**Hand-over after the visit: servo axis kit, motor and drive**

The customer builds routers and small lathes for workshops and sells them under its own brand. It wants an AC servo motor with a matching drive, made for it under contract, at 20,000 kits a year. Its aim is 180 dollars a kit ex works, without cables.

**Motor**
- 6 Nm at 3000 rpm (1.8 kW), 18 Nm peak.
- The belt pulls 630 N at the middle of the key, and 315 N pushes the shaft inwards. Bearings must last 10,000 h at that.
- Existing machine plates fix the front: 110 mm square flange, 95 h7 pilot, four 9 mm holes on a 130 mm circle, shaft 19 h6 standing 55 out, 6 x 6 x 40 key, M6 in the end.
- Room: 250 mm behind the flange face. Only the sockets and what carries them may leave the 110 square, up to 120 above the axis.
- Coolant and wood dust: IP65, IP54 at the shaft.
- With 40 kg cm2 of load inertia, it stops from full speed in 0.3 s, every 10 s.
- Steps of 0.002 mm on a 10 mm pitch screw.

**Drive**
- 220 V three-phase, to IEC 61800-5-1.
- In a 40 °C cabinet, in a space 90 wide, 230 high and 180 deep without plugs. Fixed by M5 screws, 30 apart in each of two rows, the rows 190 apart.
- Wired, set up and read from the front, without a computer.

**Both**
- The customer's cables stay: round YD28 plugs at the motor (4 and 15 pins, flange screws on a 31 mm square), 25- and 15-way D-sub at the drive. Commands are pulse and direction.
- One person lifts the kit: 11 kg at most.

We wind, machine, populate boards and test in house. Our suppliers cover forging, plastics, sheet metal, castings, rubber, extrusion, powder metal, films, springs and coatings.

**Design reasoning**

### What the axis asks for

- Power: 6 Nm × 314 rad/s = 1.88 kW.
- Stopping: the rotor should come out near 7.6 kg cm2, so 47.6 kg cm2 must stop. That takes 47.6e-4 × 314 / 0.3 = 5.0 Nm and releases ½ × 47.6e-4 × 314² = 235 J, or 24 W averaged over 10 s.
- Belt pull: it acts 43 mm ahead of the front bearing's middle, and the bearings stand 146 apart. The front one carries 630 × 189 / 146 = 816 N.

### Choices that set the layout

| Choice | Taken | Alternative | Why it loses |
|---|---|---|---|
| Winding | 12 slots, one coil on each tooth, 8 poles | Coils spread over several teeth | Ends cross each other, so they stand longer and need more copper and handwork |
| Core sheet | 0.5 mm, 180 sheets | 0.35 mm, 257 sheets | Saves roughly 10 W of 1,880 W; the price aim decides |
| Motor body | Aluminium | Grey iron | About 1.8 kg of aluminium parts becomes 4.8 kg, and the kit 12.6 kg |
| Heat sink | Drive's left side, 123 × 173 mm | Behind the boards, 90 × 173 mm at most | 27% less base area |
| Encoder | 2,500 lines, 10,000 counts | 1,024 lines, 4,096 counts | 10 / 4,096 = 0.0024 mm, too coarse |

### Torque from a 90 mm stack

The magnets' outside is 58 mm. Over 90 mm of stack, 6 Nm needs a shear of 6 / (2π × 0.029² × 0.09) = 12.6 kPa, a moderate load for an unventilated motor; 18 Nm needs 38 kPa. The bore is 60 and the band over the magnets 58.6, which leaves 0.7 mm of running gap.

Flux alternates at 3000 / 60 × 4 = 200 Hz, so the sheets are silicon steel. Cogging repeats every 360 / 24 = 15°. Three magnet rows stepped by 5° cancel its main part, and two moulded combs set the step.

Each phase has four 30-turn coils in series. I estimate 0.97 Nm/A and 176 V between lines at 3000 rpm; a 310 V bus can supply 310 / √2 = 219 V.

### Keeping the stack when the housing warms

The stack is 0.08 mm larger than its aluminium bore. Aluminium outgrows steel by about 11e-6 per kelvin, so the grip is gone after 0.08 / (100 × 11e-6) = 73 K. Epoxy cast into four notches, and into a ring at each end, then holds it. At 18 Nm the notch strips alone carry 360 N over 1,560 mm2, 0.23 MPa. The 4 mm guide pin backs them: 360 / 12.6 = 29 MPa of shear.

### Shaft, bearings and seals

- The front 6204 is held both ways by shoulders and retaining rings. The rear 6203 floats against a wave washer, so heat cannot jam the pair.
- The 19 h6 runs on under the seal, whose lip is 19 mm too, and steps up to the bearing's 20 mm only 2 mm behind the flange face. A step in front of the seal would stop a 19 mm bore after 46 of the 55 mm. The 1.5 mm of land left before the retaining ring takes the 315 N.
- With 315 N of thrust the 6204's equivalent load is about 1.01 kN. At a 12.8 kN rating that gives (12.8 / 1.01)³ million turns, about 11,000 h.
- The shaft's weakest section is the 19.4 mm relief behind the front bearing: 26 Nm / 717 mm3 = 36 MPa in bending. With 13 MPa of torsion at 18 Nm and a notch factor of 3, that is 3 × √(36² + 3 × 13²) = 127 MPa. C45 is ample at about 250 MPa in fatigue, and it hardens under the seal lip.
- O-rings of 1.5 mm cord are squeezed to 1.15 mm at both shields and the encoder cover.

### A drive built on its heat sink

The heat sink is the chassis. The power board stands 12 mm off it with the power module against the metal, and the control board 25 mm further in. The 35 mm capacitors stand beside the control board, not under it. A one-piece hood slides on from the front and plugs in the display as it goes home.

Peak current is 18.6 A × √2 = 26 A, under the module's 30 A. The 50 ohm braking resistor takes 370² / 50 = 2.7 kW; the stop needs 5.0 × 314 = 1.6 kW at most. An 80 mm fan is sunk 10.5 mm into the fins over the module, so it adds no width.

### Materials and processes

| Pieces | Material | Process | What it asks of the shape |
|---|---|---|---|
| Front and rear shields | A356 | Gravity die-cast, turned | 12 mm corners are too heavy for pressure casting; 2° draft |
| Housing, heat sink | 6063-T6 | Extruded, machined | One section throughout; bare earth seats cut after coating |
| Encoder cover, pedestal | A380 | Pressure die-cast | Cored screw bosses |
| Laminations | M400-50A | Stamped, bonded | One outline for all 180 |
| Slot liners, wedges, barriers | PET | Die-cut; liners cut and creased by a slot-lining machine | Flat blanks |
| End insulators, combs | PBT-GF30 V0 | Moulded | Gate on a flat of the rim |
| Shaft | C45 | Turned, ground | Relief grooves at the seats |
| Rotor core | S355 | Turned from tube | Plain ring |
| Balance rings | Stainless steel | Sintered | Plain ring |
| Dust caps | NBR | Moulded | Parts along the tether |
| Pedestal gasket | EPDM foam | Die-cut | Flat |
| Case | PC-ABS V0 | Moulded | Widens to the back; slides for vents |
| Terminal cover | PC V0 | Moulded | Slides at both ends |
| Bracket | DC01, nickel | Stamped | Two joggled ears |
| Overlay | PET | Formed warm, trimmed | Low keys |
| Filter, labels | PET | Die-cut | Flat |
| Boards | FR4 | Etched, soldered | Heavy copper on the power board |

Bearings, magnets, encoder, sockets, fan, module, terminals and fasteners are bought.

### Leads and earth

Three phase leads rise through a 14 mm hole into a pedestal under the power socket. Each has a turn of slack, so the socket lifts 40 mm for soldering; the encoder lead has one too. The motor's earth lug sits on bare housing metal. In the drive, the earth terminal reaches the heat sink through its own M4 pillar. No wire crosses to the rotor.

### Building and opening it

1. A slot-lining machine cuts each liner from a roll, creases it and pushes it into the bare stack; folding 240,000 a year warm would be slow and dear. Add the end insulators, wind the stack, then varnish it. Drop it into the hot housing along a guide pin and cast the resin.
2. Shrink the core on the shaft, then add magnets, combs and band. Fit the rotor to the front shield, and guide both into the stator.
3. Close the rear, zero the encoder under direct current, and fit cover, pedestal and sockets.
4. Build the drive outwards from the heat sink. Slide on the case and snap in the terminal cover.

For service, four screws free the case and four free the encoder cover.

### Check against the brief

| Target | Verdict |
|---|---|
| 20,000 a year | Not shown: dies, moulds and extrusions shape most pieces; the shaft and rotor core are turned; hours for turning and winding have to be worked out |
| 6 Nm at 3000 rpm, 18 Nm peak | To be tested, above all winding temperature and peak torque at full speed; work out copper heat and inductive voltage first |
| 630 N, 315 N, 10,000 h | Met: about 11,000 h |
| Flange, shaft, key, plugs | Met: pilot 95 h7, 4 × 9 on 130, key 6 × 6 × 40, YD28 on 31; the shaft is 19 h6 over all the 55 mm that it stands out |
| Motor room | Met: 219 behind the face, 106 above the axis |
| IP65, IP54 | To be tested; oily coolant swells EPDM, so the pedestal gasket must first become nitrile foam |
| Stop in 0.3 s every 10 s | To be tested; torque and chopper suffice, but the resistor's rating on 88 °C metal is still to be calculated |
| 0.002 mm | Met: 0.001 mm |
| 220 V, IEC 61800-5-1, pulse commands | To be tested |
| Drive space and screws | Met: 81 × 205 × 160 mm; open slots take the M5 screws |
| 40 °C cabinet | To be tested |
| Work from the front | Met: terminals, sockets, five digits, four keys |
| 11 kg | Met: 9.6 kg, the drive's share estimated |
| 180 dollars | Not costed: parts and labour must be priced before release; served by the 0.5 mm sheets, tooth coils, extrusions and one-piece hood |

Weak spots that stay open:
- At an estimated 0.7 K/W, 45 W from the module and 24 W from braking bring the fins to 88 °C in a 40 °C cabinet; the alarm is at 95 °C. Those 7 K rest on a guess: calculate the airflow before release, and deepen the fins if it falls short. The resistor's full 40 W, held steadily, would trip it. Metal at 88 °C also burns a hand that strays from the keys, so a yellow hot-surface label, 20 mm wide, sits on the case's front between the display and the terminal cover. The fins stay bare: they need a guard unless the buyer keeps hands out.
- The fan faces left, with only 9 mm to the edge of its space. Ask the buyer what stands beyond; a wall would choke it.
- Polyester film limits the winding to about 130 °C, below what the wire stands. A hotter winding needs class F film.

design.py (build123d, millimetres) builds the pieces and their assembly, and ends with product, the parts list, where each made piece names the folder of its shop programs. Its other words: bodies: what moves as one, the first standing still; joins: how the copies of a body hold; joints: a tree, each at 0 in the pose drawn; after: joints that move first; holds_by: the pair that keeps a setting, or hand, or load; stops: copies that meet at the end of a range; cables: drawn only; order: each copy with the way it comes from, and how far; show: about six seconds of the product at work; stands: false if it is held, hung or bolted down; mounted: what a wall, door or bench holds; in_place: wound, tied or threaded where it sits; limbs: a latch, tab or flap that bends as part of its piece; yearly: how many are made in a year; spec: the ratings, loads, sizes and flows of such a product; drives: what moves each axis; tools: tool points with their payload. Part 1 of 3:

FILE: design.py
"""AC servo kit: a 110 mm, 6 Nm, 3000 rpm motor and its 220 V drive."""

import math

from build123d import *


# Threads: pitch, tap drill, clearance hole
PITCH = {3: 0.5, 4: 0.7, 5: 0.8, 6: 1.0}
TAP_DRILL = {3: 2.5, 4: 3.3, 5: 4.2, 6: 5.0}
CLEARANCE = {3: 3.4, 4: 4.5, 5: 5.5}
EAR_TAP, ENCODER_TAP, CASE_TAP, RAIL_TAP = (7.2, 9), (5.5, 6.6), (8.5, 10.5), (7, 8.5)  # blind holes: depth of thread and of drill
DRAFT_OUT, DRAFT_IN = 2, 3  # die castings

# Motor: z runs back from the flange face, y is up. Flange of the 110 frame: pilot 95 h7, 4 x 9 on 130, shaft 19 h6
FLANGE, FLANGE_T, FLANGE_R = 110, 12, 9
PILOT_D, PILOT_H = 94.98, 5
BOLT_CIRCLE, BOLT_D, BOLT_EDGE = 130, 9, 0.5
TIE_ALONG, TIE_OUT = 29, 48.3
FRONT_TIES = [(TIE_ALONG, TIE_OUT), (-TIE_OUT, TIE_ALONG), (-TIE_ALONG, -TIE_OUT), (TIE_OUT, -TIE_ALONG)]
REAR_TIES = [(-x, y) for x, y in FRONT_TIES]
TIE_BORE_D, TIE_BORE_DEPTH, TIE_THREAD = 10, 6, 16
BORE_D, LAND_D = 100, 99
SPIGOT_D, SPIGOT_H, SPIGOT_BORE = 99.96, 6, 91.6
CORD, GROOVE_W, GROOVE_DEPTH, GROOVE_AT = 1.5, 2, 1.13, 2  # O-rings
SEAL_D, SEAL_W, SEAL_Z, HUB_H = 35, 7, -4, 4.5
SEAL_STOP_D, REAR_STOP_D, TAIL_HOLE_D, LEAD_IN = 32, 31, 20, 0.58
FRONT_BEARING, FRONT_BEARING_Z = (20, 47, 14), 5  # 6204
REAR_BEARING, REAR_BEARING_Z = (17, 40, 12), 152  # 6203
RING_GROOVE_D, RING_GROOVE_W = 49.5, 1.85  # DIN 472
FRONT_BOSS_Z, FRONT_WEB_Z = 25, 2.5
HOUSING_L, HOUSING_HALF, HOUSING_ARM, HOUSING_NOTCH = 144, 54, 36.5, 41.5
RIB_PITCH, RIB_FIRST, RIB_GAP, RIB_DEPTH, RIB_TIP = 5.2, 6.1, 2.6, 2.5, 0.8
REAR_Z = FLANGE_T + HOUSING_L
REAR_T, REAR_WEB, WAVE_H = 12, 4, 1.5
COVER_Z = REAR_Z + REAR_T
ENCODER_Z = COVER_Z + SPIGOT_H
COVER_L, COVER_D, COVER_BORE, COVER_END = 51, 83, 76, 3
COVER_EARS, EAR_T = [(35, 35), (-35, 35), (18.5, -46), (-18.5, -46)], 4
ENCODER_PCD, ENCODER_WINGS, ENCODER_SWING, ENCODER_SETS = 46, (30, 210), 12, (75, 165)  # spring plate, its slots' reach each way, set screws
ENCODER_D, ENCODER_H, ENCODER_LIFT, ENCODER_FOOT, ENCODER_SET_Z = 38, 29, 9, 0.3, 4.5
POWER_SOCKET_Z, SIGNAL_SOCKET_Z = 135, 191
PEDESTAL, PEDESTAL_FOOT, PEDESTAL_H, PEDESTAL_FLOOR, PEDESTAL_R, PEDESTAL_EDGE = 39.5, 40, 25, 4, 3, 0.6
PEDESTAL_SCREWS, SEAT_D, SEAT_DEPTH = [(12, 2), (-12, 2)], 6.5, 0.3  # seats cut through the paint
EARTH_STUD, EARTH_SEAT_D, EARTH_WINDOW_D, TOOTHED_T = (-4, -6.5), 10, 11, 0.5  # the housing's earth screw, under the pedestal
LEAD_HOLE_D, LEAD_HOLE_AT = 14, 7.5
STATOR_PIN_D, STATOR_PIN_L, STATOR_PIN_AT = 4, 6, -14  # under the pedestal
SOCKET_FLANGE, SOCKET_FLANGE_T, SOCKET_PITCH, SOCKET_D, SOCKET_H = 38, 2.5, 31, 33.5, 23  # YD28 round socket
SOCKET_HOLES = [(i * SOCKET_PITCH / 2, j * SOCKET_PITCH / 2) for i in (1, -1) for j in (1, -1)]
GASKET, GASKET_R, GASKET_T, GASKET_GAP = 37, 2, 1.5, 1  # squeezed by a third in the pedestal's recess
CAP_GRIP_D, SOCKET_LAND = SOCKET_D - 0.2, 5.5
CAP_T, CAP_GAP, CAP_D, CAP_BRIM_D, CAP_SKIRT_Z, CAP_TOP, TETHER_W, TETHER_OUT = 1.5, 1.25, 37, 41, 10.5, 26.3, 6, 25
TAB_W, TAB_END, WASHER_T, SPRING_WASHER_T = 6, 27.5, 0.5, 0.8

# Stator and rotor
SLOTS, POLES = 12, 8
SHEET_T, SHEETS, STACK_Z = 0.5, 180, 36
STACK_L = SHEET_T * SHEETS
STATOR_D, STATOR_BORE, TOOTH_W, SLOT_TOP, SLOT_BOTTOM, SLOT_MOUTH = 100.08, 60, 7.5, 32, 45, 3
LINER_T, LINER_OVER, WEDGE_T, INSULATOR_D, INSULATOR_T, END_TURN = 0.35, 1.5, 0.5, 95.4, 2, 7
NEEDLE_LANE, RESIN_PLAY, RESIN_BORE, FILM_PLAY, STRIP_R = 2.6, 0.02, 95.7, 0.02, 1  # the winding needle is 2.3 wide
GATE_FLAT = 0.5  # on the rim of a moulded ring, so that the gate's stub stays inside its circle
CORE_D, CORE_BORE, MAGNET_T, MAGNET_EDGE, MAGNET_SPAN, MAGNET_ROWS, SKEW = 51, 28, 3.5, 1.3, 40, 3, 5
COMB_D, COMB_T, COMB_TOOTH_W, COMB_TOOTH_H = CORE_D + 2 * MAGNET_T - 0.2, 1.2, 2.1, 3
MAGNET_L = (STACK_L - (MAGNET_ROWS - 1) * COMB_T) / MAGNET_ROWS
CORE_EDGE, BAND_T, BALANCE_D, BALANCE_BORE, BALANCE_T = 0.5, 0.3, 57, 28.2, 4
SHAFT_D, SHAFT_OUT, SHAFT_STEP_Z, SHAFT_END_Z, SHOULDER_D, SHAFT_COLLAR_D, TAIL_D = 18.99, 55, 2.2, 195, 26, 31, 7.99
KEY_W, KEY_L, KEY_Z, KEY_DEPTH, KEYWAY_W = 6, 40, -31, 3.5, 5.97  # DIN 6885 A in a P9 keyway
CLIP_GROOVE_D, CLIP_GROOVE_W = 19, 1.3  # DIN 471

# Drive: x runs left (negative) from the right side, y back from the front corners, z up
CASE_W, CASE_D, CASE_H, CASE_BOW, CASE_R = 69, 155, 178, 2.5, 2.5
CASE_WALL, CASE_LEDGE, CASE_DRAFT = 2.9, 2.6, 0.5
CASE_MID = -CASE_W / 2
CHEEK_Y, STEP_X, STEP_Y, EDGE_X, LEDGE_X = 29, -63.5, 52, -61.5, -53
VENT_PITCH, VENT_W = 6.2, 3
TOP_VENT_Y, TOP_VENTS, TOP_VENT_X, TOP_VENT_L = 24.6, 19, (-35.6, -17.6), 16
SIDE_VENT_Y, SIDE_VENTS, SIDE_VENT_Z, SIDE_VENT_L, LONG_VENT_L = 21.2, 20, (34.8, 143.2), 33.5, 64
CASE_SCREWS, SPARE_HOLE = [(-58, 50), (-58, 124.5)], (-55.5, 140)
LABEL_Y, LABEL_SIZE, LABEL_R, LABEL_SINK, FOIL_T = 68, (80, 57), 2, 0.4, 0.25
WARNING_AT, WARNING_W, WARNING_R = (-50, 113.5), 22, 1.5  # middle of the triangle's lower side
PANEL_Y, PANEL_BACK, PANEL_Z, OVERLAY_SIZE, OVERLAY_R, OVERLAY_T = 0.8, 3.1, 154.3, (60, 33.6), 1.5, 0.3
DIGIT_Z, DIGIT_PITCH, DIGIT_H, DIGIT_T, WINDOW_SIZE, WINDOW_R = 157.2, 7.5, 14, 7.2, (38.2, 14.7), 0.5
KEY_ROW_Z, KEY_PITCH, KEY_SIZE, KEY_RISE, KEY_HOLE_D, SWITCH_H = 143.6, 10.2, (8.2, 5.4), 0.45, 6, 8
PLUNGER_D, KEY_TRAVEL, RELIEF_Z, RELIEF_SIZE, RELIEF_SINK = 3.5, 0.25, 152.7, (43, 26.8), 0.3  # behind the overlay
FILTER_SIZE = (WINDOW_SIZE[0] + 2.4, WINDOW_SIZE[1] + 2.4)
ADHESIVE_T = 0.1  # on the overlay's back
KEY_XS = [(k - 1.5) * KEY_PITCH for k in range(4)]
PORT_X, PORT_W, PORT_FLOOR, PORT_BACK = -23.2, 19.4, 4.5, 6.5
PORTS = [(120, 19.2), (80.2, 56.8), (28.4, 43.2)]  # middle and height of the knock-out, control and encoder ports
DSUB_POSTS, DSUB_Y, DSUB_AXIS, DSUB_PITCH, DSUB_ROWS = {25: 47.04, 15: 33.32}, 5.6, 6.3, 2.77, 2.84  # IEC 60807 shells B and A
WELL_X, WELL_Z, WELL_H, WELL_WALL, WELL_DEPTH = -43.2, 70, 80, 2.5, 11
HINGE_X, HINGE_Y, HINGE_D, HINGE_L, LID_T, LID_BACK, LID_PLAY = -46.9, 1.2, 2.6, 1.1, 1.5, 2, 0.3
EYE_R, ARM_L, ARM_BACK, ARM_SLIT, ARM_RAMP = 1.45, 11, 3, 1, (2, 1)
LATCH_X, LATCH_W, LATCH_Y, LATCH_BARB, LATCH_NOSE, LATCH_BEND = -66.7, 3, 13, 1.2, 3.7, 6
CHANNEL_FLAT_Y, CHANNEL_END_Y = 2, 10  # lead-in of the latches
TERMINALS, TERMINAL_PITCH, TERMINAL_Z, TERMINAL_X, TERMINAL_PIN_Y = 7, 9.5, 66, -53.7, 24
TERMINAL_ZS = [TERMINAL_Z + (3 - k) * TERMINAL_PITCH for k in range(TERMINALS)]
SINK_Z, SINK_FACE_X, FIN_TIP_X = CASE_LEDGE + 0.1, -55.5, -80.5
SINK_L = CASE_H - 2 * SINK_Z
RAIL_Y, RAIL_T, SINK_END_Y, LAST_FIN_T = 33, 6.5, 156, 5
FINS, FIN_Y, FIN_PITCH, FIN_T, SERRATION = 11, 47, 9.7, 2.4, 2.4
FIN_GAPS = [FIN_Y + (k - 0.5) * FIN_PITCH for k in range(FINS)]
BACK_Y, BACK_T, BACK_END_X = 148, 4, -3
EARTH_X, EARTH_ZS, EARTH_GROOVE = -74.5, (8, 19), 2.4
BRACKET_X, BRACKET_W, BRACKET_T, BRACKET_BEND, BRACKET_JOG, BRACKET_EAR = -29.5, 43.5, 1.2, 0.8, 4.6, 13.3
BRACKET_STEP, BRACKET_SLOT_W, BRACKET_SLOT_PITCH, BRACKET_SLOT_DEPTH = 0.4, 6, 30, 10.3
BRACKET_SCREWS = [(BRACKET_X + i * 14, CASE_H / 2 + j * 65) for i in (1, -1) for j in (1, -1)]
NOTCH_Y, NOTCH_W = 151.6, 46
FAN, FAN_T, FAN_PITCH, FAN_FLANGE, FAN_AT = 80, 10, 71.5, 6, (FIN_Y + 5 * FIN_PITCH, 60)  # sunk in the fins over the module
FAN_SEAT_X, FAN_POCKET = FIN_TIP_X + FAN_T + 0.5, FAN + 1
FAN_SCREWS = [(FAN_AT[0] + i * FAN_PITCH / 2, FAN_AT[1] + j * FAN_PITCH / 2) for i in (1, -1) for j in (1, -1)]
FAN_WAY_Y, FAN_WAY_W = FIN_GAPS[-1], 6  # notch for the fan's lead

# Boards
BOARD_T, PILLAR_L, SPACER_L, BOARD_HOLE_D, TERMINAL_HOLE_D, DSUB_LOCK_Y = 1.6, 12, 25, 3.2, 1.8, DSUB_Y + 9.5
POWER_X = SINK_FACE_X + PILLAR_L
CONTROL_X = POWER_X + BOARD_T + SPACER_L
RESISTOR_PLUG, RESISTOR_WAY_Z, VH_PITCH, VH_HOLE_D, FAN_PLUG = (24, 161), 168, 3.96, 1.7, (136, 13)
POWER_OUTLINE = [(13, 6), (147, 6), (147, 172), (28, 172), (28, RESISTOR_WAY_Z), (20, RESISTOR_WAY_Z), (20, 172), (13, 172)]  # corners in y, z; the resistor's leads lie in the notch
DISPLAY_PLUG_Y, DISPLAY_PLUG_Z, DISPLAY_SHROUD = 12.5, 144.3, (16, 8.9, 9)  # the display plugs in as the case slides home
CONTROL_OUTLINE = [(7.2, 6), (98, 6), (98, 128.5), (29, 128.5), (29, 157), (DISPLAY_PLUG_Y, 157), (DISPLAY_PLUG_Y, 128.5), (7.2, 128.5)]
SPACER_HOLES = [(FIN_GAPS[k], z) for k in (0, 5) for z in (12, 124)]
RAIL_HOLE, EARTH_PILLAR = (36, 168), (FIN_GAPS[0], 23)  # the second joins terminal PE to the heat sink
POWER_HOLES = [(FIN_GAPS[8], 12), (FIN_GAPS[10], 131), RAIL_HOLE]
MODULE_AT, MODULE_SCREW_PITCH, DRIVER_HOLE_D = (FIN_GAPS[5], TERMINAL_Z), 53, 9  # Easy 1B package
MODULE_SCREWS = [(MODULE_AT[0], MODULE_AT[1] + j * MODULE_SCREW_PITCH / 2) for j in (1, -1)]
PASTE_SIZE, PASTE_T = (28, 38), 0.1
RESISTOR_Z, RESISTOR_FOOT = 109, 1.5
RESISTOR_SCREWS = [(FIN_GAPS[k], RESISTOR_Z) for k in (3, 9)]
CAPACITORS, CAPACITOR_D, CAPACITOR_H = [(53 + k * 36.5, 152) for k in range(3)], 35, 35
STACK_HEADER, STACK_PAIRS = (69, 12), 10
DISPLAY_Y, DISPLAY_SIZE, DISPLAY_PAIRS = 8.4, (61, 35), 5
DISPLAY_OUTLINE = [(i * DISPLAY_SIZE[0] / 2, j * DISPLAY_SIZE[1] / 2) for i, j in ((-1, -1), (1, -1), (1, 1), (-1, 1))]
DISPLAY_SOCKET = (CONTROL_X - DISPLAY_SHROUD[1] / 2 - CASE_MID, DISPLAY_PLUG_Z - PANEL_Z)
DISPLAY_HOLES = [(i * 26.5, j * 13) for i in (1, -1) for j in (1, -1)]

DRIVE_AT, DRIVE_YAW, DRIVE_ROLL = (142, -3, 1.6), -2, -1.5
DRIVE_LEAN = math.degrees(math.atan2(BRACKET_EAR, BACK_Y + BACK_T + BRACKET_JOG - 2))
UP = (Align.CENTER, Align.CENTER, Align.MIN)
DOWN = (Align.CENTER, Align.CENTER, Align.MAX)


def tan(degrees):
    return math.tan(math.radians(degrees))


def polar(r, degrees):
    return r * math.cos(math.radians(degrees)), r * math.sin(math.radians(degrees))


def rounding(before, corner, after):
    """Start, middle and end of the arc that rounds a corner (x, y, radius); a plain corner is one point."""
    here = Vector(corner[:2])
    if len(corner) < 3:
        return [here]
    back, on = ((Vector(other[:2]) - here).normalized() for other in (before, after))
    half = math.radians(back.get_angle(on)) / 2
    reach = corner[2] / math.tan(half)
    return [here + back * reach, here + (back + on).normalized() * corner[2] * (1 / math.sin(half) - 1), here + on * reach]


def outline(corners, plane=Plane.XY):
    """A sketch through the corners; a third number rounds that corner."""
    turns = [rounding(corners[k - 1], corner, corners[(k + 1) % len(corners)]) for k, corner in enumerate(corners)]
    edges = []
    for last, turn in zip(turns[-1:] + turns, turns):
        edges += [Edge.make_line(last[-1], turn[0])] if (turn[0] - last[-1]).length > 1e-6 else []
        edges += [Edge.make_three_point_arc(*turn)] if len(turn) == 3 else []
    with BuildSketch(plane) as sketch:
        add(Face(Wire(edges)))
    return sketch.sketch


def half_section(corners):
    """The (r, z) section of a round piece."""
    return outline(corners, Plane.XZ)


def span(xs, ys, zs):
    """The block between two values on each axis."""
    return Solid.make_box(abs(xs[1] - xs[0]), abs(ys[1] - ys[0]), abs(zs[1] - zs[0]), Plane((min(xs), min(ys), min(zs))))


def front(y):
    """A drive plane that looks forward, with x and z as its coordinates."""
    return Plane.XZ.offset(-y)


def side(x):
    """A drive plane that looks right, with y and z as its coordinates."""
    return Plane.YZ.offset(x)


def tapped(size, depth, drilled=None):
    """A tapped hole down from z = 0; a blind one runs on at the tap drill's size and ends in its point."""
    r, core = size / 2, TAP_DRILL[size] / 2
    end = [(core, -depth), (core, -drilled), (0, -drilled - core * tan(20))] if drilled else [(0, -depth)]
    with BuildPart() as hole:
        revolve(half_section([(0, 0), (r, 0), (r, -depth), *end]), Axis.Z)
    return hole.part


def spigot(d, z, way):
    """The outside of a spigot that stands on z, with its O-ring groove and lead-in."""
    r, root = d / 2, d / 2 - GROOVE_DEPTH
    steps = [(r, 0), (r, GROOVE_AT), (root, GROOVE_AT), (root, GROOVE_AT + GROOVE_W), (r, GROOVE_AT + GROOVE_W), (r, SPIGOT_H - 0.5), (r - 0.5, SPIGOT_H)]
    return [(x, z + way * h) for x, h in steps]


def cross(half, arm, notch, tip_r, root_r):
    """The corners of a square whose four corners are notched for the mounting bolts."""
    quarter = [(half, arm, tip_r), (notch, arm, root_r), (arm, notch, root_r), (arm, half, tip_r)]
    return [(c * x - s * y, s * x + c * y, r) for c, s in ((1, 0), (0, 1), (-1, 0), (0, -1)) for x, y, r in quarter]


def ribs(inner, outer, foot, top, width, count=6):
    """Drafted radial ribs between a bearing boss and a rim."""
    with BuildPart() as star:
        with BuildSketch(Plane.XY.offset(foot)):
            with PolarLocations((inner + outer) / 2, count, 30):
                Rectangle(outer - inner, width)
        extrude(amount=top - foot, taper=DRAFT_IN)
    return star.part


# ---------------------------------------------------------------- motor, made pieces


def make_front_shield():
    seat, ring_z = FRONT_BEARING[1] / 2, FRONT_BEARING_Z + FRONT_BEARING[2]
    with BuildPart() as shield:
        with BuildSketch():
            RectangleRounded(FLANGE, FLANGE, FLANGE_R)
        extrude(amount=FLANGE_T, taper=DRAFT_OUT)
        Cylinder(46.5, FLANGE_T, align=UP, mode=Mode.SUBTRACT)
        face = [(SEAL_D / 2, 0.4 - HUB_H), (SEAL_D / 2 + 0.4, -HUB_H), (29.2, -HUB_H, 0.8), (29.8, -1.5, 0.8), (42.2, -1.5, 0.8), (42.8, -PILOT_H),
                (PILOT_D / 2 - 0.4, -PILOT_H), (PILOT_D / 2, 0.4 - PILOT_H), (PILOT_D / 2, FLANGE_T)]
        pocket = [(SPIGOT_BORE / 2, FLANGE_T + SPIGOT_H), (45, FRONT_WEB_Z, 3), (28.5, FRONT_WEB_Z, 3), (27.4, FRONT_BOSS_Z)]
        bore = [(seat + 0.5, FRONT_BOSS_Z), (seat, FRONT_BOSS_Z - 0.5), (seat, ring_z + RING_GROOVE_W), (RING_GROOVE_D / 2, ring_z + RING_GROOVE_W),
                (RING_GROOVE_D / 2, ring_z), (seat, ring_z), (seat, FRONT_BEARING_Z), (SEAL_STOP_D / 2, FRONT_BEARING_Z), (SEAL_STOP_D / 2, SEAL_Z + SEAL_W),
                (SEAL_D / 2, SEAL_Z + SEAL_W)]
        revolve(half_section(face + spigot(SPIGOT_D, FLANGE_T, 1) + pocket + bore), Axis.Z)
        add(ribs(26.5, 47, FRONT_WEB_Z - 1, FLANGE_T - 1, 4))
        with PolarLocations(BOLT_CIRCLE / 2, 4, 45):
            Cylinder(BOLT_D / 2, FLANGE_T, align=UP, mode=Mode.SUBTRACT)
            Cone(BOLT_D / 2 + BOLT_EDGE, BOLT_D / 2, BOLT_EDGE, align=UP, mode=Mode.SUBTRACT)
        with Locations(FRONT_TIES):
            Cylinder(CLEARANCE[5] / 2, FLANGE_T, align=UP, mode=Mode.SUBTRACT)
            Cylinder(TIE_BORE_D / 2, TIE_BORE_DEPTH, align=UP, mode=Mode.SUBTRACT)
    return shield.part


def housing_corners():
    """The extruded outline: twelve grooves on each side, six on the top, two in each wall of a notch."""
    floor, half = HOUSING_HALF - RIB_DEPTH, RIB_GAP / 2

    def grooves(first):
        return [c for k in range(first, 6) for at in [RIB_FIRST + k * RIB_PITCH]
                for c in ((HOUSING_HALF, at - half, RIB_TIP), (floor, at - half, 1), (floor, at + half, 1), (HOUSING_HALF, at + half, RIB_TIP))]

    wall = [c for at in (50, 45.8) for c in ((at + 1.1, HOUSING_ARM, 0.4), (at + 0.6, HOUSING_ARM - 1.2, 0.5), (at - 0.6, HOUSING_ARM - 1.2, 0.5), (at - 1.1, HOUSING_ARM, 0.4))]
    arm = [(HOUSING_HALF, HOUSING_ARM, 1), *wall, (HOUSING_NOTCH, HOUSING_ARM, 2)]
    quarter = grooves(0) + arm + [(y, x, r) for x, y, r in reversed(grooves(3) + arm)]
    upper = quarter + [(-x, y, r) for x, y, r in reversed(quarter)]
    return upper + [(-x, -y, r) for x, y, r in upper]  # the underside is like the top


HOUSING_PAD = Plane((0, HOUSING_HALF, POWER_SOCKET_Z - FLANGE_T), x_dir=(-1, 0, 0), z_dir=(0, 1, 0))


def make_housing():
    r, land, seat_z = BORE_D / 2, LAND_D / 2, STACK_Z - FLANGE_T
    with BuildPart() as housing:
        extrude(outline(housing_corners()), HOUSING_L)
        revolve(half_section([(0, 0), (r + LEAD_IN, 0), (r, 1), (r, SPIGOT_H + 1), (land, SPIGOT_H + 1), (land, seat_z), (r, seat_z), (r, HOUSING_L - 1),
                              (r + LEAD_IN, HOUSING_L), (0, HOUSING_L)]), Axis.Z, mode=Mode.SUBTRACT)
        with Locations(FRONT_TIES + REAR_TIES):
            Cylinder(TAP_DRILL[5] / 2, HOUSING_L, align=UP, mode=Mode.SUBTRACT)
        with Locations(FRONT_TIES):
            Cylinder(2.5, TIE_THREAD, align=UP, mode=Mode.SUBTRACT)
        with Locations([(x, y, HOUSING_L) for x, y in REAR_TIES]):
            Cylinder(2.5, TIE_THREAD, align=DOWN, mode=Mode.SUBTRACT)
        with Locations(HOUSING_PAD):  # under the pedestal
            with Locations((0, LEAD_HOLE_AT)):
                Cylinder(LEAD_HOLE_D / 2, 10, align=DOWN, mode=Mode.SUBTRACT)
            with Locations((0, STATOR_PIN_AT)):
                Cylinder(STATOR_PIN_D / 2, 10, align=DOWN, mode=Mode.SUBTRACT)
            with Locations(PEDESTAL_SCREWS):
                add(tapped(3, 10), mode=Mode.SUBTRACT)
            with Locations(EARTH_STUD):  # bare seat and thread, cut after painting
                Cylinder(EARTH_SEAT_D / 2, SEAT_DEPTH, align=DOWN, mode=Mode.SUBTRACT)
                add(tapped(4, 10), mode=Mode.SUBTRACT)
    return housing.part


REAR_SEAT_Z = REAR_BEARING_Z + REAR_BEARING[2] + WAVE_H - REAR_Z
REAR_BOSS_Z = REAR_BEARING_Z - 1 - REAR_Z
COVER_SPIGOT_D = COVER_BORE - 0.04
REAR_OUTLINE = cross(FLANGE / 2, HOUSING_ARM + 1, HOUSING_NOTCH + 1, 3, 2)
REAR_SEAT_D, REAR_DECK = REAR_BEARING[1] + 0.02, REAR_T + SPIGOT_H
ENCODER_HOLES = [polar(ENCODER_PCD / 2, angle) for angle in ENCODER_WINGS]


def make_rear_shield():
    seat, web, floor = REAR_SEAT_D / 2, REAR_T - REAR_WEB, REAR_DECK - REAR_WEB
    with BuildPart() as shield:
        extrude(outline(REAR_OUTLINE), REAR_T, taper=DRAFT_OUT)
        Cylinder(46.5, REAR_T, align=UP, mode=Mode.SUBTRACT)
        pocket = [(SPIGOT_BORE / 2, -SPIGOT_H), (45, web, 3), (33.6, web, 2), (33.1, floor, 3), (25, floor, 3), (23.9, REAR_BOSS_Z)]
        bore = [(seat + 0.5, REAR_BOSS_Z), (seat, REAR_BOSS_Z + 0.5), (seat, REAR_SEAT_Z), (REAR_STOP_D / 2, REAR_SEAT_Z), (15, floor, 1.5), (TAIL_HOLE_D / 2, floor),
                (TAIL_HOLE_D / 2, REAR_DECK)]
        revolve(half_section(spigot(SPIGOT_D, 0, -1) + pocket + bore + spigot(COVER_SPIGOT_D, REAR_T, 1)[::-1] + [(SPIGOT_D / 2, REAR_T)]), Axis.Z)
        add(ribs(23, 36, floor + 1, 3, 4.4))
        add(ribs(33, 47, web + 1, 4, 3))
        with Locations([(x, y, REAR_T) for x, y in REAR_TIES]):
            Cylinder(CLEARANCE[5] / 2, REAR_T, align=DOWN, mode=Mode.SUBTRACT)
            Cylinder(TIE_BORE_D / 2, TIE_BORE_DEPTH, align=DOWN, mode=Mode.SUBTRACT)
        with Locations([(x, y, REAR_T) for x, y in COVER_EARS]):
            add(tapped(4, *EAR_TAP), mode=Mode.SUBTRACT)
        with Locations([(x, y, REAR_DECK) for x, y in ENCODER_HOLES]):
            add(tapped(3, *ENCODER_TAP), mode=Mode.SUBTRACT)
    return shield.part


def socket_well(depth):
    """The cored room under a round socket, down from z = 0, which leaves a boss for each screw."""
    with BuildPart() as well:
        extrude(outline(cross(16.5, 10.8, 13.5, 1.5, 2)), -depth, taper=DRAFT_IN)
    return well.part


COVER_PAD = Plane((0, FLANGE / 2, SIGNAL_SOCKET_Z - COVER_Z), x_dir=(-1, 0, 0), z_dir=(0, 1, 0))
PAD_L = SIGNAL_SOCKET_Z - COVER_Z + PEDESTAL / 2 + 0.5
WELL_REACH, POCKET_DEPTHS = 23, (10.5, 8)


def pad_pockets(z, depth):
    """The pockets that core the pad's corners out from one end, under the socket's screws"""
    with BuildPart() as pockets:
        with BuildSketch(Plane.XY.offset(z)):
            with Locations([(i * SOCKET_PITCH / 2, FLANGE / 2 - SOCKET_LAND - 5.5) for i in (1, -1)]):
                SlotOverall(11, 4, 90)
        extrude(amount=depth, taper=DRAFT_IN)
    return pockets.part


def pad_relief():
    """Thins the pad's front wall"""
    with BuildPart() as relief:
        with BuildSketch():
            with Locations((0, 46)):
                RectangleRounded(21, 10, 2)
        extrude(amount=2.5, taper=10)
    return relief.part


def cover_room():
    with BuildPart() as room:
        revolve(half_section([(0, 0), (COVER_BORE / 2 - 0.5, 0), (36.2, COVER_L - COVER_END, 2), (0, COVER_L - COVER_END)]), Axis.Z)
    return room.part


def make_encoder_cover():
    r = COVER_D / 2
    with BuildPart() as cover:
        revolve(half_section([(0, 0), (r, 0), (r - COVER_L * tan(1), COVER_L, 3), (0, COVER_L)]), Axis.Z)
        with BuildSketch():  # socket pad
            with Locations((0, 45)):
                Rectangle(PEDESTAL + 1, 24)
        extrude(amount=PAD_L, taper=1)
        add(span((-30, 30), (FLANGE / 2, 60), (0, COVER_L)), mode=Mode.SUBTRACT)
        with BuildSketch():  # cooling fins
            for y, root in ((19, 32), (-19, 32), (-25.5, 28), (-32, 21.5)):
                with Locations([(i * (root + 41) / 2, y) for i in (1, -1)]):
                    RectangleRounded(41 - root, 3.4, 1.2)
            with Locations((26, 34.5), (-26, 34.5)):
                RectangleRounded(3.4, 14, 1.2)
            with Locations((28.4, -29.5), (-28.4, -29.5)):  # floor of the lowest gap
                Rectangle(4, 5)
        extrude(amount=COVER_L - 5, taper=1)
        with BuildSketch():  # side panels
            with Locations((39.5, 0), (-39.5, 0)):
                RectangleRounded(5.4, 22, 1.5)
        extrude(amount=COVER_L - 7, taper=1)
        for x, y in COVER_EARS:
            with BuildSketch():
                SlotCenterPoint((0.88 * x, 0.88 * y), (x, y), 10)
            extrude(amount=EAR_T, taper=DRAFT_IN)
        add(cover_room(), mode=Mode.SUBTRACT)
        revolve(half_section([(0, 0), (COVER_BORE / 2 + LEAD_IN, 0), (COVER_BORE / 2, 1), (COVER_BORE / 2, SPIGOT_H + 1), (0, SPIGOT_H + 1)]), Axis.Z, mode=Mode.SUBTRACT)
        with Locations(COVER_EARS):
            Cylinder(CLEARANCE[4] / 2, EAR_T, align=UP, mode=Mode.SUBTRACT)
        add([pad_pockets(0, POCKET_DEPTHS[0]), pad_pockets(PAD_L, -POCKET_DEPTHS[1]), pad_relief()], mode=Mode.SUBTRACT)
        with Locations(COVER_PAD):
            add(socket_well(WELL_REACH), mode=Mode.SUBTRACT)
            with Locations(SOCKET_HOLES):
                add(tapped(3, SOCKET_LAND + 2), mode=Mode.SUBTRACT)
    return cover.part


def pedestal_underside():
    """The gasket's recess, whose rim stands on the housing, and the holes that core the corners out"""
    with BuildPart() as pins:
        with BuildSketch():
            RectangleRounded(GASKET + 0.4, GASKET + 0.4, GASKET_R)
        extrude(amount=GASKET_GAP)
        with Locations(SOCKET_HOLES):
            Cone(2.8, 2, PEDESTAL_H - SOCKET_LAND, align=UP)
    return pins.part


def make_pedestal():
    with BuildPart() as pedestal:
        with BuildSketch():
            RectangleRounded(PEDESTAL_FOOT, PEDESTAL_FOOT, PEDESTAL_R)
        extrude(amount=PEDESTAL_H, taper=1)
        fillet(pedestal.edges().group_by(Axis.Z)[-1], PEDESTAL_EDGE)
        with Locations((0, 0, PEDESTAL_H)):
            add(socket_well(PEDESTAL_H - PEDESTAL_FLOOR), mode=Mode.SUBTRACT)
        with Locations(EARTH_STUD):  # window round the housing's earth screw
            Cone(EARTH_WINDOW_D / 2 - 0.1, EARTH_WINDOW_D / 2 + 0.2, PEDESTAL_FLOOR, align=UP, mode=Mode.SUBTRACT)
        with Locations((0, LEAD_HOLE_AT)):
            Cone(LEAD_HOLE_D / 2 - 0.1, LEAD_HOLE_D / 2 + 0.2, PEDESTAL_FLOOR, align=UP, mode=Mode.SUBTRACT)
        with Locations([(x, y, PEDESTAL_FLOOR) for x, y in PEDESTAL_SCREWS]):  # bare seats, so that the screws bond the pedestal to the housing
            Cylinder(CLEARANCE[3] / 2, PEDESTAL_FLOOR, align=DOWN, mode=Mode.SUBTRACT)
            Cylinder(SEAT_D / 2, SEAT_DEPTH, align=DOWN, mode=Mode.SUBTRACT)
        add(pedestal_underside(), mode=Mode.SUBTRACT)
        with Locations([(x, y, PEDESTAL_H) for x, y in SOCKET_HOLES]):
            add(tapped(3, SOCKET_LAND), mode=Mode.SUBTRACT)
    return pedestal.part


def make_pedestal_gasket():
    with BuildPart() as gasket:
        with BuildSketch():
            RectangleRounded(GASKET, GASKET, GASKET_R)
            with Locations((0, LEAD_HOLE_AT)):
                Circle(LEAD_HOLE_D / 2, mode=Mode.SUBTRACT)
            with Locations(EARTH_STUD):
                Circle(EARTH_SEAT_D / 2, mode=Mode.SUBTRACT)
            with Locations(PEDESTAL_SCREWS):
                Circle(CLEARANCE[3] / 2, mode=Mode.SUBTRACT)
        extrude(amount=GASKET_T)
    return gasket.part


def make_dust_cap():
    """Cap, tether and the socket's gasket in one moulding."""
    r, grip, roof = CAP_D / 2, CAP_GRIP_D / 2, CAP_GAP + SOCKET_H
    with BuildPart() as cap:
        with BuildSketch():
            RectangleRounded(SOCKET_FLANGE, SOCKET_FLANGE, 3.5)
            Circle(grip, mode=Mode.SUBTRACT)
            with Locations(SOCKET_HOLES):
                Circle(CLEARANCE[3] / 2, mode=Mode.SUBTRACT)
        extrude(amount=CAP_T)
        revolve(half_section([(grip, CAP_SKIRT_Z), (r, CAP_SKIRT_Z, 0.5), (r, roof), (CAP_BRIM_D / 2, roof, 0.5), (CAP_BRIM_D / 2, CAP_TOP, 1), (13.5, CAP_TOP),
                              (13, CAP_TOP - 0.3), (8, CAP_TOP - 0.3), (7.6, CAP_TOP - 0.5), (0, CAP_TOP - 0.5), (0, roof), (grip, roof)]), Axis.Z)
        with BuildSketch(Plane.XY.offset(roof)):  # pull tab, blended into the brim, with a bead for the thumb
            add(outline([(17, -8), (TAB_END - 5.5, -TAB_W / 2, 6), (TAB_END, -TAB_W / 2, 2.5), (TAB_END, TAB_W / 2, 2.5), (TAB_END - 5.5, TAB_W / 2, 6), (17, 8)]))
        extrude(amount=CAP_TOP - roof)
        with Locations((TAB_END - 2.2, 0, CAP_TOP - 0.4)):
            Cylinder(1, TAB_W - 2, rotation=(90, 0, 0))
        inner = CAP_T - TETHER_OUT
        extrude(half_section([(-17.5, 0), (-TETHER_OUT, 0, 7), (-TETHER_OUT, CAP_TOP, 7), (-17.5, CAP_TOP), (-17.5, CAP_TOP - CAP_T),
                              (inner, CAP_TOP - CAP_T, 7 - CAP_T), (inner, CAP_T, 7 - CAP_T), (-17.5, CAP_T)]), TETHER_W / 2, both=True)
    return cap.part


def slot_half(along, inset=0):
    """Half the width of a stator slot, at that distance from the axis."""
    return along * tan(180 / SLOTS) - (TOOTH_W / 2 + inset) / math.cos(math.pi / SLOTS)


SLOT_ANGLES = [(k + 0.5) * 360 / SLOTS for k in range(SLOTS)]
NOTCH_WIDTH, NOTCH_DEPTH = STATOR_PIN_D + 0.4, 2.2


def slot_corners(inset=0):
    """A stator slot about the x axis, open to the bore."""
    top, bottom, mouth = SLOT_TOP + inset, SLOT_BOTTOM - inset, SLOT_MOUTH / 2 - inset
    half = [(STATOR_BORE / 2 - 2, mouth), (top, mouth, 0.3), (top, slot_half(top, inset), 0.3), (bottom, slot_half(bottom, inset), 0.5)]
    return half + [(c[0], -c[1], *c[2:]) for c in reversed(half)]


def make_lamination():
    with BuildPart() as lamination:
        with BuildSketch():
            Circle(STATOR_D / 2)
            Circle(STATOR_BORE / 2, mode=Mode.SUBTRACT)
            with PolarLocations(0, SLOTS, SLOT_ANGLES[0]):
                add(outline(slot_corners()), mode=Mode.SUBTRACT)
            with PolarLocations(STATOR_D / 2, 4):  # the upper notch slides along the guide pin; all four are then cast full of resin
                Rectangle(2 * NOTCH_DEPTH, NOTCH_WIDTH, mode=Mode.SUBTRACT)
        extrude(amount=SHEET_T)
    return lamination.part


def make_end_insulator():
    """Covers the teeth at one end of the stack, and walls the end turns in."""
    top = INSULATOR_T + END_TURN
    with BuildPart() as insulator:
        revolve(half_section([(30.4, 0), (INSULATOR_D / 2, 0), (INSULATOR_D / 2 - 0.15, top), (INSULATOR_D / 2 - 1.4, top), (INSULATOR_D / 2 - 1.5, INSULATOR_T), (32, INSULATOR_T), (31.8, top - 2), (30.6, top - 2)]),
                Axis.Z)
        with BuildSketch():
            with PolarLocations(0, SLOTS, SLOT_ANGLES[0]):
                add(outline(slot_corners(-0.2)))
        extrude(amount=top, taper=-0.6, mode=Mode.SUBTRACT)
        flat = INSULATOR_D / 2 - GATE_FLAT
        extrude(half_section([(flat, 0), (flat + 1, 0), (flat + 1, top), (flat - 0.1, top)]), INSULATOR_D / 2, both=True, mode=Mode.SUBTRACT)
    return insulator.part


LINER_LIP, LINER_L, LINER_BEND, LINER_INSIDE = SLOT_TOP + 0.3, STACK_L + 2 * LINER_OVER, LINER_T, FILM_PLAY + LINER_T
WEDGE_X, WEDGE_W = SLOT_TOP + FILM_PLAY, 2 * slot_half(SLOT_TOP, LINER_INSIDE + FILM_PLAY)
BARRIER_X = WEDGE_X + WEDGE_T + FILM_PLAY
BARRIER_W = SLOT_BOTTOM - LINER_INSIDE - FILM_PLAY - BARRIER_X


def liner_wall(inset):
    """The lip and the corner of one flank of the liner, so far from the iron."""
    lip = LINER_LIP + inset * math.sin(math.pi / SLOTS)
    return [(x, slot_half(x, inset)) for x in (lip, SLOT_BOTTOM - inset)]


def make_slot_liner():
    """Insulating film, folded into a channel that lines the bottom and both flanks of a slot."""
    def face(inset, radius):
        (lip_x, lip_y), (x, y) = liner_wall(inset)
        return [(lip_x, -lip_y), (x, -y, radius), (x, y, radius), (lip_x, lip_y)]

    with BuildPart() as liner:
        extrude(outline(face(FILM_PLAY, LINER_BEND + LINER_T) + face(LINER_INSIDE, LINER_BEND)[::-1]), LINER_L, dir=(0, 0, 1))
    return liner.part


def make_slot_wedge():
    """A strip of stiff film that shuts the slot's mouth, between the liner's lips."""
    return make_foil(WEDGE_W, STACK_L, STRIP_R, WEDGE_T)


def make_phase_barrier():
    """A strip of the liner's film that parts the two coils in a slot."""
    return make_foil(BARRIER_W, LINER_L, STRIP_R, LINER_T)


COLLAR_Z = STACK_Z - BALANCE_T
SHOULDER_Z, CORE_SEAT_END, TAIL_Z = FRONT_BEARING_Z + FRONT_BEARING[2], STACK_Z + STACK_L + BALANCE_T + 1, REAR_BEARING_Z + REAR_BEARING[2] + 1
FRONT_SEAT_D, REAR_JOURNAL_D, CORE_SEAT_D = FRONT_BEARING[0] + 0.01, REAR_BEARING[0] + 0.01, CORE_BORE + 0.04  # m5, m5, s6
RELIEF_W, RELIEF_DEPTH = 2, 0.3
SHAFT_GROOVES = [(FRONT_BEARING_Z - CLIP_GROOVE_W, CLIP_GROOVE_W, CLIP_GROOVE_D), (SHOULDER_Z - RELIEF_W, RELIEF_W, FRONT_BEARING[0] - 2 * RELIEF_DEPTH),
                 (COLLAR_Z, RELIEF_W, CORE_BORE - 2 * RELIEF_DEPTH), (REAR_BEARING_Z, RELIEF_W, REAR_BEARING[0] - 2 * RELIEF_DEPTH)]  # from z, width, diameter
SHAFT_TAP, SHAFT_DRILL, SHAFT_CENTRE_D, TAIL_CENTRE_D = 20, 25, 7.2, 3


def shaft_section(stock=0):
    """(r, z) from the output end to the encoder's end; stock lies on the ground diameters."""
    out, fore, core, rear, tail = (d / 2 + stock for d in (SHAFT_D, FRONT_SEAT_D, CORE_SEAT_D, REAR_JOURNAL_D, TAIL_D))
    return [(out - 1 - stock, -SHAFT_OUT), (out, 1 + stock - SHAFT_OUT), (out, SHAFT_STEP_Z - 0.5 + stock), (fore, SHAFT_STEP_Z + stock), (fore, SHOULDER_Z),
            (SHOULDER_D / 2, SHOULDER_Z), (SHOULDER_D / 2, COLLAR_Z - 8), (SHAFT_COLLAR_D / 2, COLLAR_Z - 5), (SHAFT_COLLAR_D / 2, COLLAR_Z), (core, COLLAR_Z),
            (core, CORE_SEAT_END - stock), (11, CORE_SEAT_END + 3), (11, REAR_BEARING_Z), (rear, REAR_BEARING_Z), (rear, TAIL_Z - 0.5 - stock), (rear - 0.5 - stock, TAIL_Z),
            (tail + 1 - stock, TAIL_Z), (tail, TAIL_Z + 1 - stock), (tail, SHAFT_END_Z - 0.5 - stock), (tail - 0.5 - stock, SHAFT_END_Z)]


def make_shaft():
    with BuildPart() as shaft:
        revolve(half_section([(0, -SHAFT_OUT), *shaft_section(), (0, SHAFT_END_Z)]), Axis.Z)
        for z, width, d in SHAFT_GROOVES:
            revolve(half_section([(d / 2, z), (d / 2 + 1, z), (d / 2 + 1, z + width), (d / 2, z + width)]), Axis.Z, mode=Mode.SUBTRACT)
        with Locations((0, 0, SHAFT_END_Z)):
            Cone(0, TAIL_CENTRE_D / 2, TAIL_CENTRE_D / 2 / tan(30), align=DOWN, mode=Mode.SUBTRACT)
        with Locations(Plane((0, 0, -SHAFT_OUT), z_dir=(0, 0, -1))):
            add(tapped(6, SHAFT_TAP, SHAFT_DRILL), mode=Mode.SUBTRACT)
            Cone(0, SHAFT_CENTRE_D / 2, SHAFT_CENTRE_D / 2 / tan(30), align=DOWN, mode=Mode.SUBTRACT)
        with BuildSketch(Plane.YZ.offset(SHAFT_D / 2 - KEY_DEPTH)):
            with Locations((0, KEY_Z)):
                SlotOverall(KEY_L, KEYWAY_W, 90)
        extrude(amount=KEY_W, mode=Mode.SUBTRACT)
    return shaft.part


def make_rotor_core():
    with BuildPart() as core:
        Cylinder(CORE_D / 2, STACK_L, align=UP)
        Cylinder(CORE_BORE / 2, STACK_L, align=UP, mode=Mode.SUBTRACT)
        chamfer(core.edges().filter_by(GeomType.CIRCLE), CORE_EDGE)
    return core.part


def make_magnet_comb():
    """Lies between two rows of magnets; its teeth space each row, and step the one against the other."""
    inner, outer = CORE_D / 2 + 0.05, COMB_D / 2
    with BuildPart() as comb:
        add(make_ring(2 * inner, COMB_D, COMB_T))
        add(span((outer - GATE_FLAT, outer), (-outer, outer), (0, COMB_T)), mode=Mode.SUBTRACT)
        for z, angle, height in ((0, 0, -COMB_TOOTH_H), (COMB_T, SKEW, COMB_TOOTH_H)):
            with BuildSketch(Plane.XY.offset(z)):
                with PolarLocations((inner + outer) / 2, POLES, 180 / POLES + angle):
                    Rectangle(outer - inner - 0.2, COMB_TOOTH_W)
            extrude(amount=height, taper=4)
    return comb.part


def make_balance_ring():
    with BuildPart() as ring:
        Cylinder(BALANCE_D / 2, BALANCE_T, align=UP)
        Cylinder(BALANCE_BORE / 2, BALANCE_T, align=UP, mode=Mode.SUBTRACT)
    return ring.part


def make_foil(width, height, radius, thickness=FOIL_T):
    with BuildPart() as foil:
        with BuildSketch():
            RectangleRounded(width, height, radius)
        extrude(amount=thickness)
    return foil.part


MOTOR_LABEL_SIZE, MOTOR_LABEL_Z, SERIAL_LABEL_AT = (30, 40), 57, (125.5, 79)


def make_motor_label():
    return make_foil(*MOTOR_LABEL_SIZE, LABEL_R)


def make_drive_label():
    return make_foil(*LABEL_SIZE, LABEL_R)


# ---------------------------------------------------------------- drive, made pieces


def bow(x):
    """The y of the bowed front at x."""
    radius = (CASE_W**2 / 4 + CASE_BOW**2) / (2 * CASE_BOW)
    return radius - CASE_BOW - math.sqrt(radius**2 - (x - CASE_MID) ** 2)


def bowed_plan(left, right, behind, back):
    """A plan from the bowed front, set so far behind it, to y = back."""
    with BuildSketch() as plan:
        with BuildLine():
            ThreePointArc(*[(x, bow(x) + behind) for x in (left, (left + right) / 2, right)])
            Polyline((right, bow(right) + behind), (right, back), (left, back), (left, bow(left) + behind))
        make_face()
    return plan.sketch


def case_skin():
    with BuildPart() as skin:
        extrude(bowed_plan(-CASE_W, 0, 0, CASE_D), CASE_H, dir=(0, 0, 1))
        fillet([e for e in skin.edges() if e.center().Y < CASE_D - 1], CASE_R)
    return skin.part


def case_room():
    """What the core forms: it widens toward the open back."""
    with BuildPart() as room:
        with BuildSketch(front(-1)):
            with Locations((CASE_MID, CASE_H / 2)):
                RectangleRounded(CASE_W - 2 * CASE_WALL, CASE_H - 2 * CASE_WALL, 1)
        extrude(amount=-CASE_D - 2, taper=-CASE_DRAFT)
        extrude(bowed_plan(-CASE_W, 0, 2.5, CASE_D + 1), CASE_H, dir=(0, 0, 1), mode=Mode.INTERSECT)
    return room.part


def case_edge():
    """The plan of what is cut away on the left, where the heat sink shows."""
    return outline([(-CASE_W - 5, CHEEK_Y), (STEP_X, CHEEK_Y), (STEP_X, STEP_Y), (EDGE_X, STEP_Y + 5), (EDGE_X, CASE_D + 5), (-CASE_W - 5, CASE_D + 5)])


def case_well():
    """The opening for the terminals, through the front and the left cheek."""
    lean = (CHEEK_Y - HINGE_Y) * tan(0.6)
    with BuildPart() as well:
        half = [(-5, WELL_H / 2), (HINGE_Y, WELL_H / 2), (CHEEK_Y, WELL_H / 2 + lean)]
        extrude(outline([(y, WELL_Z + h) for y, h in half] + [(y, WELL_Z - h) for y, h in reversed(half)], side(WELL_X + 1)), CASE_W, dir=(-1, 0, 0))
        extrude(outline([(-CASE_W - 1, -5), (WELL_X, -5), (WELL_X, HINGE_Y), (WELL_X + lean, CHEEK_Y), (-CASE_W - 1, CHEEK_Y)]), CASE_H, dir=(0, 0, 1), mode=Mode.INTERSECT)
        add(span((-CASE_W - 1, EDGE_X), (CHEEK_Y - WELL_WALL, CHEEK_Y), (0, CASE_H)), mode=Mode.SUBTRACT)  # wall between the terminals and the heat sink
        add(span((-CASE_W - 1, LATCH_X + LATCH_W / 2 + 0.5), (LATCH_Y, LATCH_Y + LATCH_NOSE + 0.2), [WELL_Z + way * (WELL_H / 2 + LATCH_BARB) for way in (1, -1)]))  # grooves for the cover's latches
        channel = [(-5, LATCH_BARB), (CHANNEL_FLAT_Y, LATCH_BARB), (CHANNEL_END_Y, 0)]  # leads each barb in
        extrude(outline([(y, WELL_Z + WELL_H / 2 + h) for y, h in channel] + [(y, WELL_Z - WELL_H / 2 - h) for y, h in reversed(channel)], side(LATCH_X + LATCH_W / 2 + 0.5)),
                CASE_W + LATCH_X + LATCH_W / 2 + 1.5, dir=(-1, 0, 0))
    return well.part

def case_front_cuts():
    """Display recess, port pockets and their windows."""
    with BuildPart() as cuts:
        for y, grow in ((PANEL_Y, 0.4), (-CASE_BOW - 0.5, 4.2)):
            with BuildSketch(front(y)):
                with Locations((CASE_MID, PANEL_Z)):
                    RectangleRounded(OVERLAY_SIZE[0] + grow, OVERLAY_SIZE[1] + grow, 1.7)
        loft()
        with BuildSketch(front(PANEL_Y + RELIEF_SINK)):  # room for the filter, and for the overlay to give under a finger
            with Locations((CASE_MID, RELIEF_Z)):
                RectangleRounded(*RELIEF_SIZE, 1)
        extrude(amount=RELIEF_SINK)
        with BuildSketch(front(PANEL_BACK)):
            with Locations((CASE_MID, DIGIT_Z)):
                Rectangle(*WINDOW_SIZE)
            with Locations([(CASE_MID + x, KEY_ROW_Z) for x in KEY_XS]):
                Circle(KEY_HOLE_D / 2)
        extrude(amount=PANEL_BACK - PANEL_Y)
        with BuildSketch(front(-CASE_BOW - 0.5)):
            for z, height in PORTS:
                with Locations((PORT_X, z)):
                    RectangleRounded(PORT_W, height, 0.6)
        extrude(amount=-PORT_FLOOR - CASE_BOW - 0.5, taper=1)
        with BuildSketch(front(PORT_BACK)):
            with Locations((PORT_X, PORTS[0][0])):  # knock-out on four bridges
                Rectangle(14.6, 16)
                Rectangle(12.6, 14, mode=Mode.SUBTRACT)
                Rectangle(20, 1, mode=Mode.SUBTRACT)
                Rectangle(1, 20, mode=Mode.SUBTRACT)
            for (z, _), posts in zip(PORTS[1:], DSUB_POSTS.values()):
                with Locations((PORT_X, z)):
                    RectangleRounded(13.4, posts + 6.8, 0.6)
        extrude(amount=PORT_BACK - PORT_FLOOR)
    return cuts.part


def case_top_cuts():
    """Vents, screw holes and the bracket's notch in the top; the bottom has their mirror image."""
    with BuildPart() as cuts:
        with BuildSketch(Plane.XY.offset(CASE_H)):
            with Locations([(x, TOP_VENT_Y + k * VENT_PITCH) for x in TOP_VENT_X for k in range(TOP_VENTS)]):
                SlotOverall(TOP_VENT_L, VENT_W)
            with Locations((BRACKET_X, NOTCH_Y + 5)):
                RectangleRounded(NOTCH_W, 10, 1)
            with Locations(*CASE_SCREWS, SPARE_HOLE):
                Circle(CLEARANCE[3] / 2)
        extrude(amount=-CASE_WALL)
        with Locations([(x, y, CASE_H) for x, y in (*CASE_SCREWS, SPARE_HOLE)]):
            Cone(CLEARANCE[3] / 2, 3, 3 - CLEARANCE[3] / 2, align=DOWN)
    return cuts.part


def case_side_cuts():
    with BuildPart() as cuts:
        with BuildSketch(side(0)):
            ys = [SIDE_VENT_Y + k * VENT_PITCH for k in range(SIDE_VENTS)]
            with Locations([(y, z) for y in ys for z in SIDE_VENT_Z]):
                SlotOverall(SIDE_VENT_L, VENT_W, 90)
            with Locations([(y, CASE_H / 2) for y in ys[-4:]]):
                SlotOverall(LONG_VENT_L, VENT_W, 90)
        extrude(amount=-CASE_WALL)
        with BuildSketch(side(0)):
            with Locations((LABEL_Y, CASE_H / 2)):
                RectangleRounded(LABEL_SIZE[0] + 3, LABEL_SIZE[1] + 3, 2.5)
        extrude(amount=-LABEL_SINK)
    return cuts.part


def case_inner_walls():
    """What stands in the room behind the front: panel, port housing, walls of the terminal well, bosses, ledges"""
    with BuildPart() as walls:
        add(span((-CASE_W, 0), (-5, PANEL_BACK), (PANEL_Z - 18.4, PANEL_Z + 18.4)))
        with BuildSketch(front(-1)):
            with Locations((PORT_X, 68.3)):
                RectangleRounded(PORT_W + 4, 126.6, 1.5)
        extrude(amount=-PORT_BACK - 1, taper=1)
        for left, right, depth in ((-CASE_W, WELL_X + WELL_WALL, WELL_DEPTH), (-CASE_W, POWER_X - 3, CHEEK_Y)):
            with BuildSketch(front(-1)):
                with Locations(((left + right) / 2, WELL_Z)):
                    Rectangle(right - left, WELL_H + 2 * WELL_WALL)
            extrude(amount=-depth - 1, taper=0.6)
        with BuildSketch(front(PANEL_BACK)):
            with Locations([(CASE_MID + x, PANEL_Z + z) for x, z in DISPLAY_HOLES]):
                Circle(2.5)
        extrude(amount=PANEL_BACK - DISPLAY_Y, taper=1)
        for z in (0, CASE_H - CASE_LEDGE):
            add(span((-CASE_W, LEDGE_X), (CHEEK_Y, CASE_D), (z, z + CASE_LEDGE)))
    return walls.part


def case_hinge():
    """The two pins of the terminal cover, and the two stops that it shuts on"""
    with BuildPart() as hinge:
        for way in (1, -1):
            wall = WELL_Z + way * WELL_H / 2
            with Locations((HINGE_X, HINGE_Y, wall - way * (HINGE_L - 1) / 2)):
                Cylinder(HINGE_D / 2, HINGE_L + 1)
            chamfer(hinge.edges(Select.LAST).filter_by(GeomType.CIRCLE), 0.2)
            add(span((EDGE_X - 3, EDGE_X), (LID_BACK, LID_BACK + 2), (wall + way, wall - way * 3)))
    return hinge.part


def case_boss_holes():
    with BuildPart() as holes:
        with BuildSketch(front(DISPLAY_Y)):
            with Locations([(CASE_MID + x, PANEL_Z + z) for x, z in DISPLAY_HOLES]):
                Circle(0.88)
        extrude(amount=5.7, taper=0.6)
    return holes.part


def make_case():
    with BuildPart() as case:
        add(case_skin())
        add(case_room() - case_inner_walls(), mode=Mode.SUBTRACT)
        extrude(case_edge(), CASE_H, dir=(0, 0, 1), mode=Mode.SUBTRACT)
        for cut in (case_well(), case_front_cuts(), case_side_cuts(), case_boss_holes()):
            add(cut, mode=Mode.SUBTRACT)
        top = case_top_cuts()
        add(top, mode=Mode.SUBTRACT)
        mirror(top, Plane.XY.offset(CASE_H / 2), mode=Mode.SUBTRACT)
        add(case_hinge())
    return case.part


LID_LEFT, LID_RIGHT, LID_HALF = LID_PLAY - CASE_W, WELL_X - LID_PLAY, WELL_H / 2 - LID_PLAY


def lid_between_ends():
    """The room between the cover's two ends, which widens to the back for draft."""
    half = [(-1, LID_HALF - LID_T), (CHEEK_Y, LID_HALF - LID_T + (CHEEK_Y + 1) * tan(1))]
    with BuildPart() as room:
        extrude(outline(half + [(y, -z) for y, z in reversed(half)], side(0)), CASE_W, dir=(-1, 0, 0))
    return room.part


def lid_hollow():
    with BuildPart() as hollow:
        extrude(bowed_plan(LID_LEFT + 4, LID_RIGHT - 2, LID_T, LID_BACK + 1), LID_HALF, both=True)
        add(lid_between_ends(), mode=Mode.INTERSECT)
    return hollow.part


def lid_relief():
    """Frees the upper hinge arm from the cover's front"""
    with BuildPart() as relief:
        extrude(Pos(0, 0, LID_HALF) * bowed_plan(HINGE_X - ARM_L, LID_RIGHT + 1, LID_T, LID_BACK + 1), 2 * LID_T, dir=(0, 0, -1))
    return relief.part


def lid_arm():
    """The upper arm rides over the pin on its ramp and springs back; its fork and the pad on the cover's front then close the eye all round"""
    def skin(x, behind):
        return x, bow(HINGE_X + x) + behind - HINGE_Y

    face, root, tip, (run, rise) = LID_T + ARM_SLIT, -ARM_L - 2.5, ARM_BACK + 1.2, ARM_RAMP
    plan = [skin(root, 1), skin(-ARM_L, 1), skin(-ARM_L, face), skin(ARM_BACK, face), (ARM_BACK, tip, 0.5), (-ARM_BACK, tip), (-2 * ARM_BACK, ARM_BACK), (root, ARM_BACK, 1)]
    with BuildPart() as arm:
        extrude(outline(plan), LID_T, dir=(0, 0, -1))
        Cylinder(EYE_R, LID_T, align=DOWN, mode=Mode.SUBTRACT)
        add(span((-EYE_R, EYE_R), (-ARM_BACK, 0), (-LID_T, 0)), mode=Mode.SUBTRACT)
        extrude(outline([(tip - run, 0), (tip, -rise), (tip, 0)], side(0)), 2 * ARM_BACK, both=True, mode=Mode.SUBTRACT)
        add(span((-0.7, 0.7), (skin(0, 1)[1], -EYE_R), (-LID_T, 0)))
    return arm.part.moved(Pos(HINGE_X, HINGE_Y, LID_HALF))


def lid_springs():
    """At the upper end: the hinge arm, and the latch that keeps the cover shut"""
    ramp, arm = LATCH_Y - LID_PLAY, lid_arm()
    latch = [(LID_BACK, 0), (ramp, 0), (ramp + LATCH_BARB, LATCH_BARB), (ramp + LATCH_BARB + 0.5, LATCH_BARB), (ramp + LATCH_NOSE, 0), (ramp + LATCH_NOSE, -LID_T),
             (LID_BACK, -LID_T)]
    plan = [(LATCH_X + way * (LATCH_W / 2 - (y - LID_BACK) * tan(1)), y) for way, y in ((1, LID_BACK), (1, CHEEK_Y), (-1, CHEEK_Y), (-1, LID_BACK))]
    with BuildPart() as springs:
        extrude(outline([(y, LID_HALF + z) for y, z in latch], side(LATCH_X)), LATCH_W, both=True)
        extrude(outline(plan), WELL_H, both=True, mode=Mode.INTERSECT)
        add(arm)
        add(lid_between_ends(), mode=Mode.SUBTRACT)
    return springs.part


def make_terminal_cover():
    relief, springs = lid_relief(), lid_springs()
    with BuildPart() as lid:
        extrude(bowed_plan(LID_LEFT, LID_RIGHT, 0, LID_BACK), LID_HALF, both=True)
        fillet(lid.edges().filter_by(Axis.Z).group_by(Axis.Y)[0], 2.6)
        fillet(lid.edges().filter_by(Axis.Z).group_by(Axis.X)[0].sort_by(Axis.Y)[0], 0.6)
        add([lid_hollow(), relief], mode=Mode.SUBTRACT)
        mirror(relief, Plane.XY, mode=Mode.SUBTRACT)
        add(springs)
        mirror(springs, Plane.XY)
    return lid.part


def key_pillows(z):
    """The four oval keys that are embossed in the overlay, standing on z."""
    with BuildPart() as pillows:
        with BuildSketch(Plane.XY.offset(z + KEY_RISE)):
            with Locations([(x, KEY_ROW_Z - PANEL_Z) for x in KEY_XS]):
                SlotOverall(*KEY_SIZE)
        extrude(amount=-KEY_RISE, taper=-45)
    return pillows.part


def make_overlay():
    """One membrane over the four switches; the red filter closes its window from behind."""
    with BuildPart() as overlay:
        with BuildSketch():
            RectangleRounded(*OVERLAY_SIZE, OVERLAY_R)
            with Locations((0, DIGIT_Z - PANEL_Z)):
                RectangleRounded(*WINDOW_SIZE, WINDOW_R, mode=Mode.SUBTRACT)
        extrude(amount=OVERLAY_T)
        add(key_pillows(OVERLAY_T))
        add(key_pillows(0), mode=Mode.SUBTRACT)
    return overlay.part


def make_display_filter():
    return make_foil(*FILTER_SIZE, WINDOW_R)
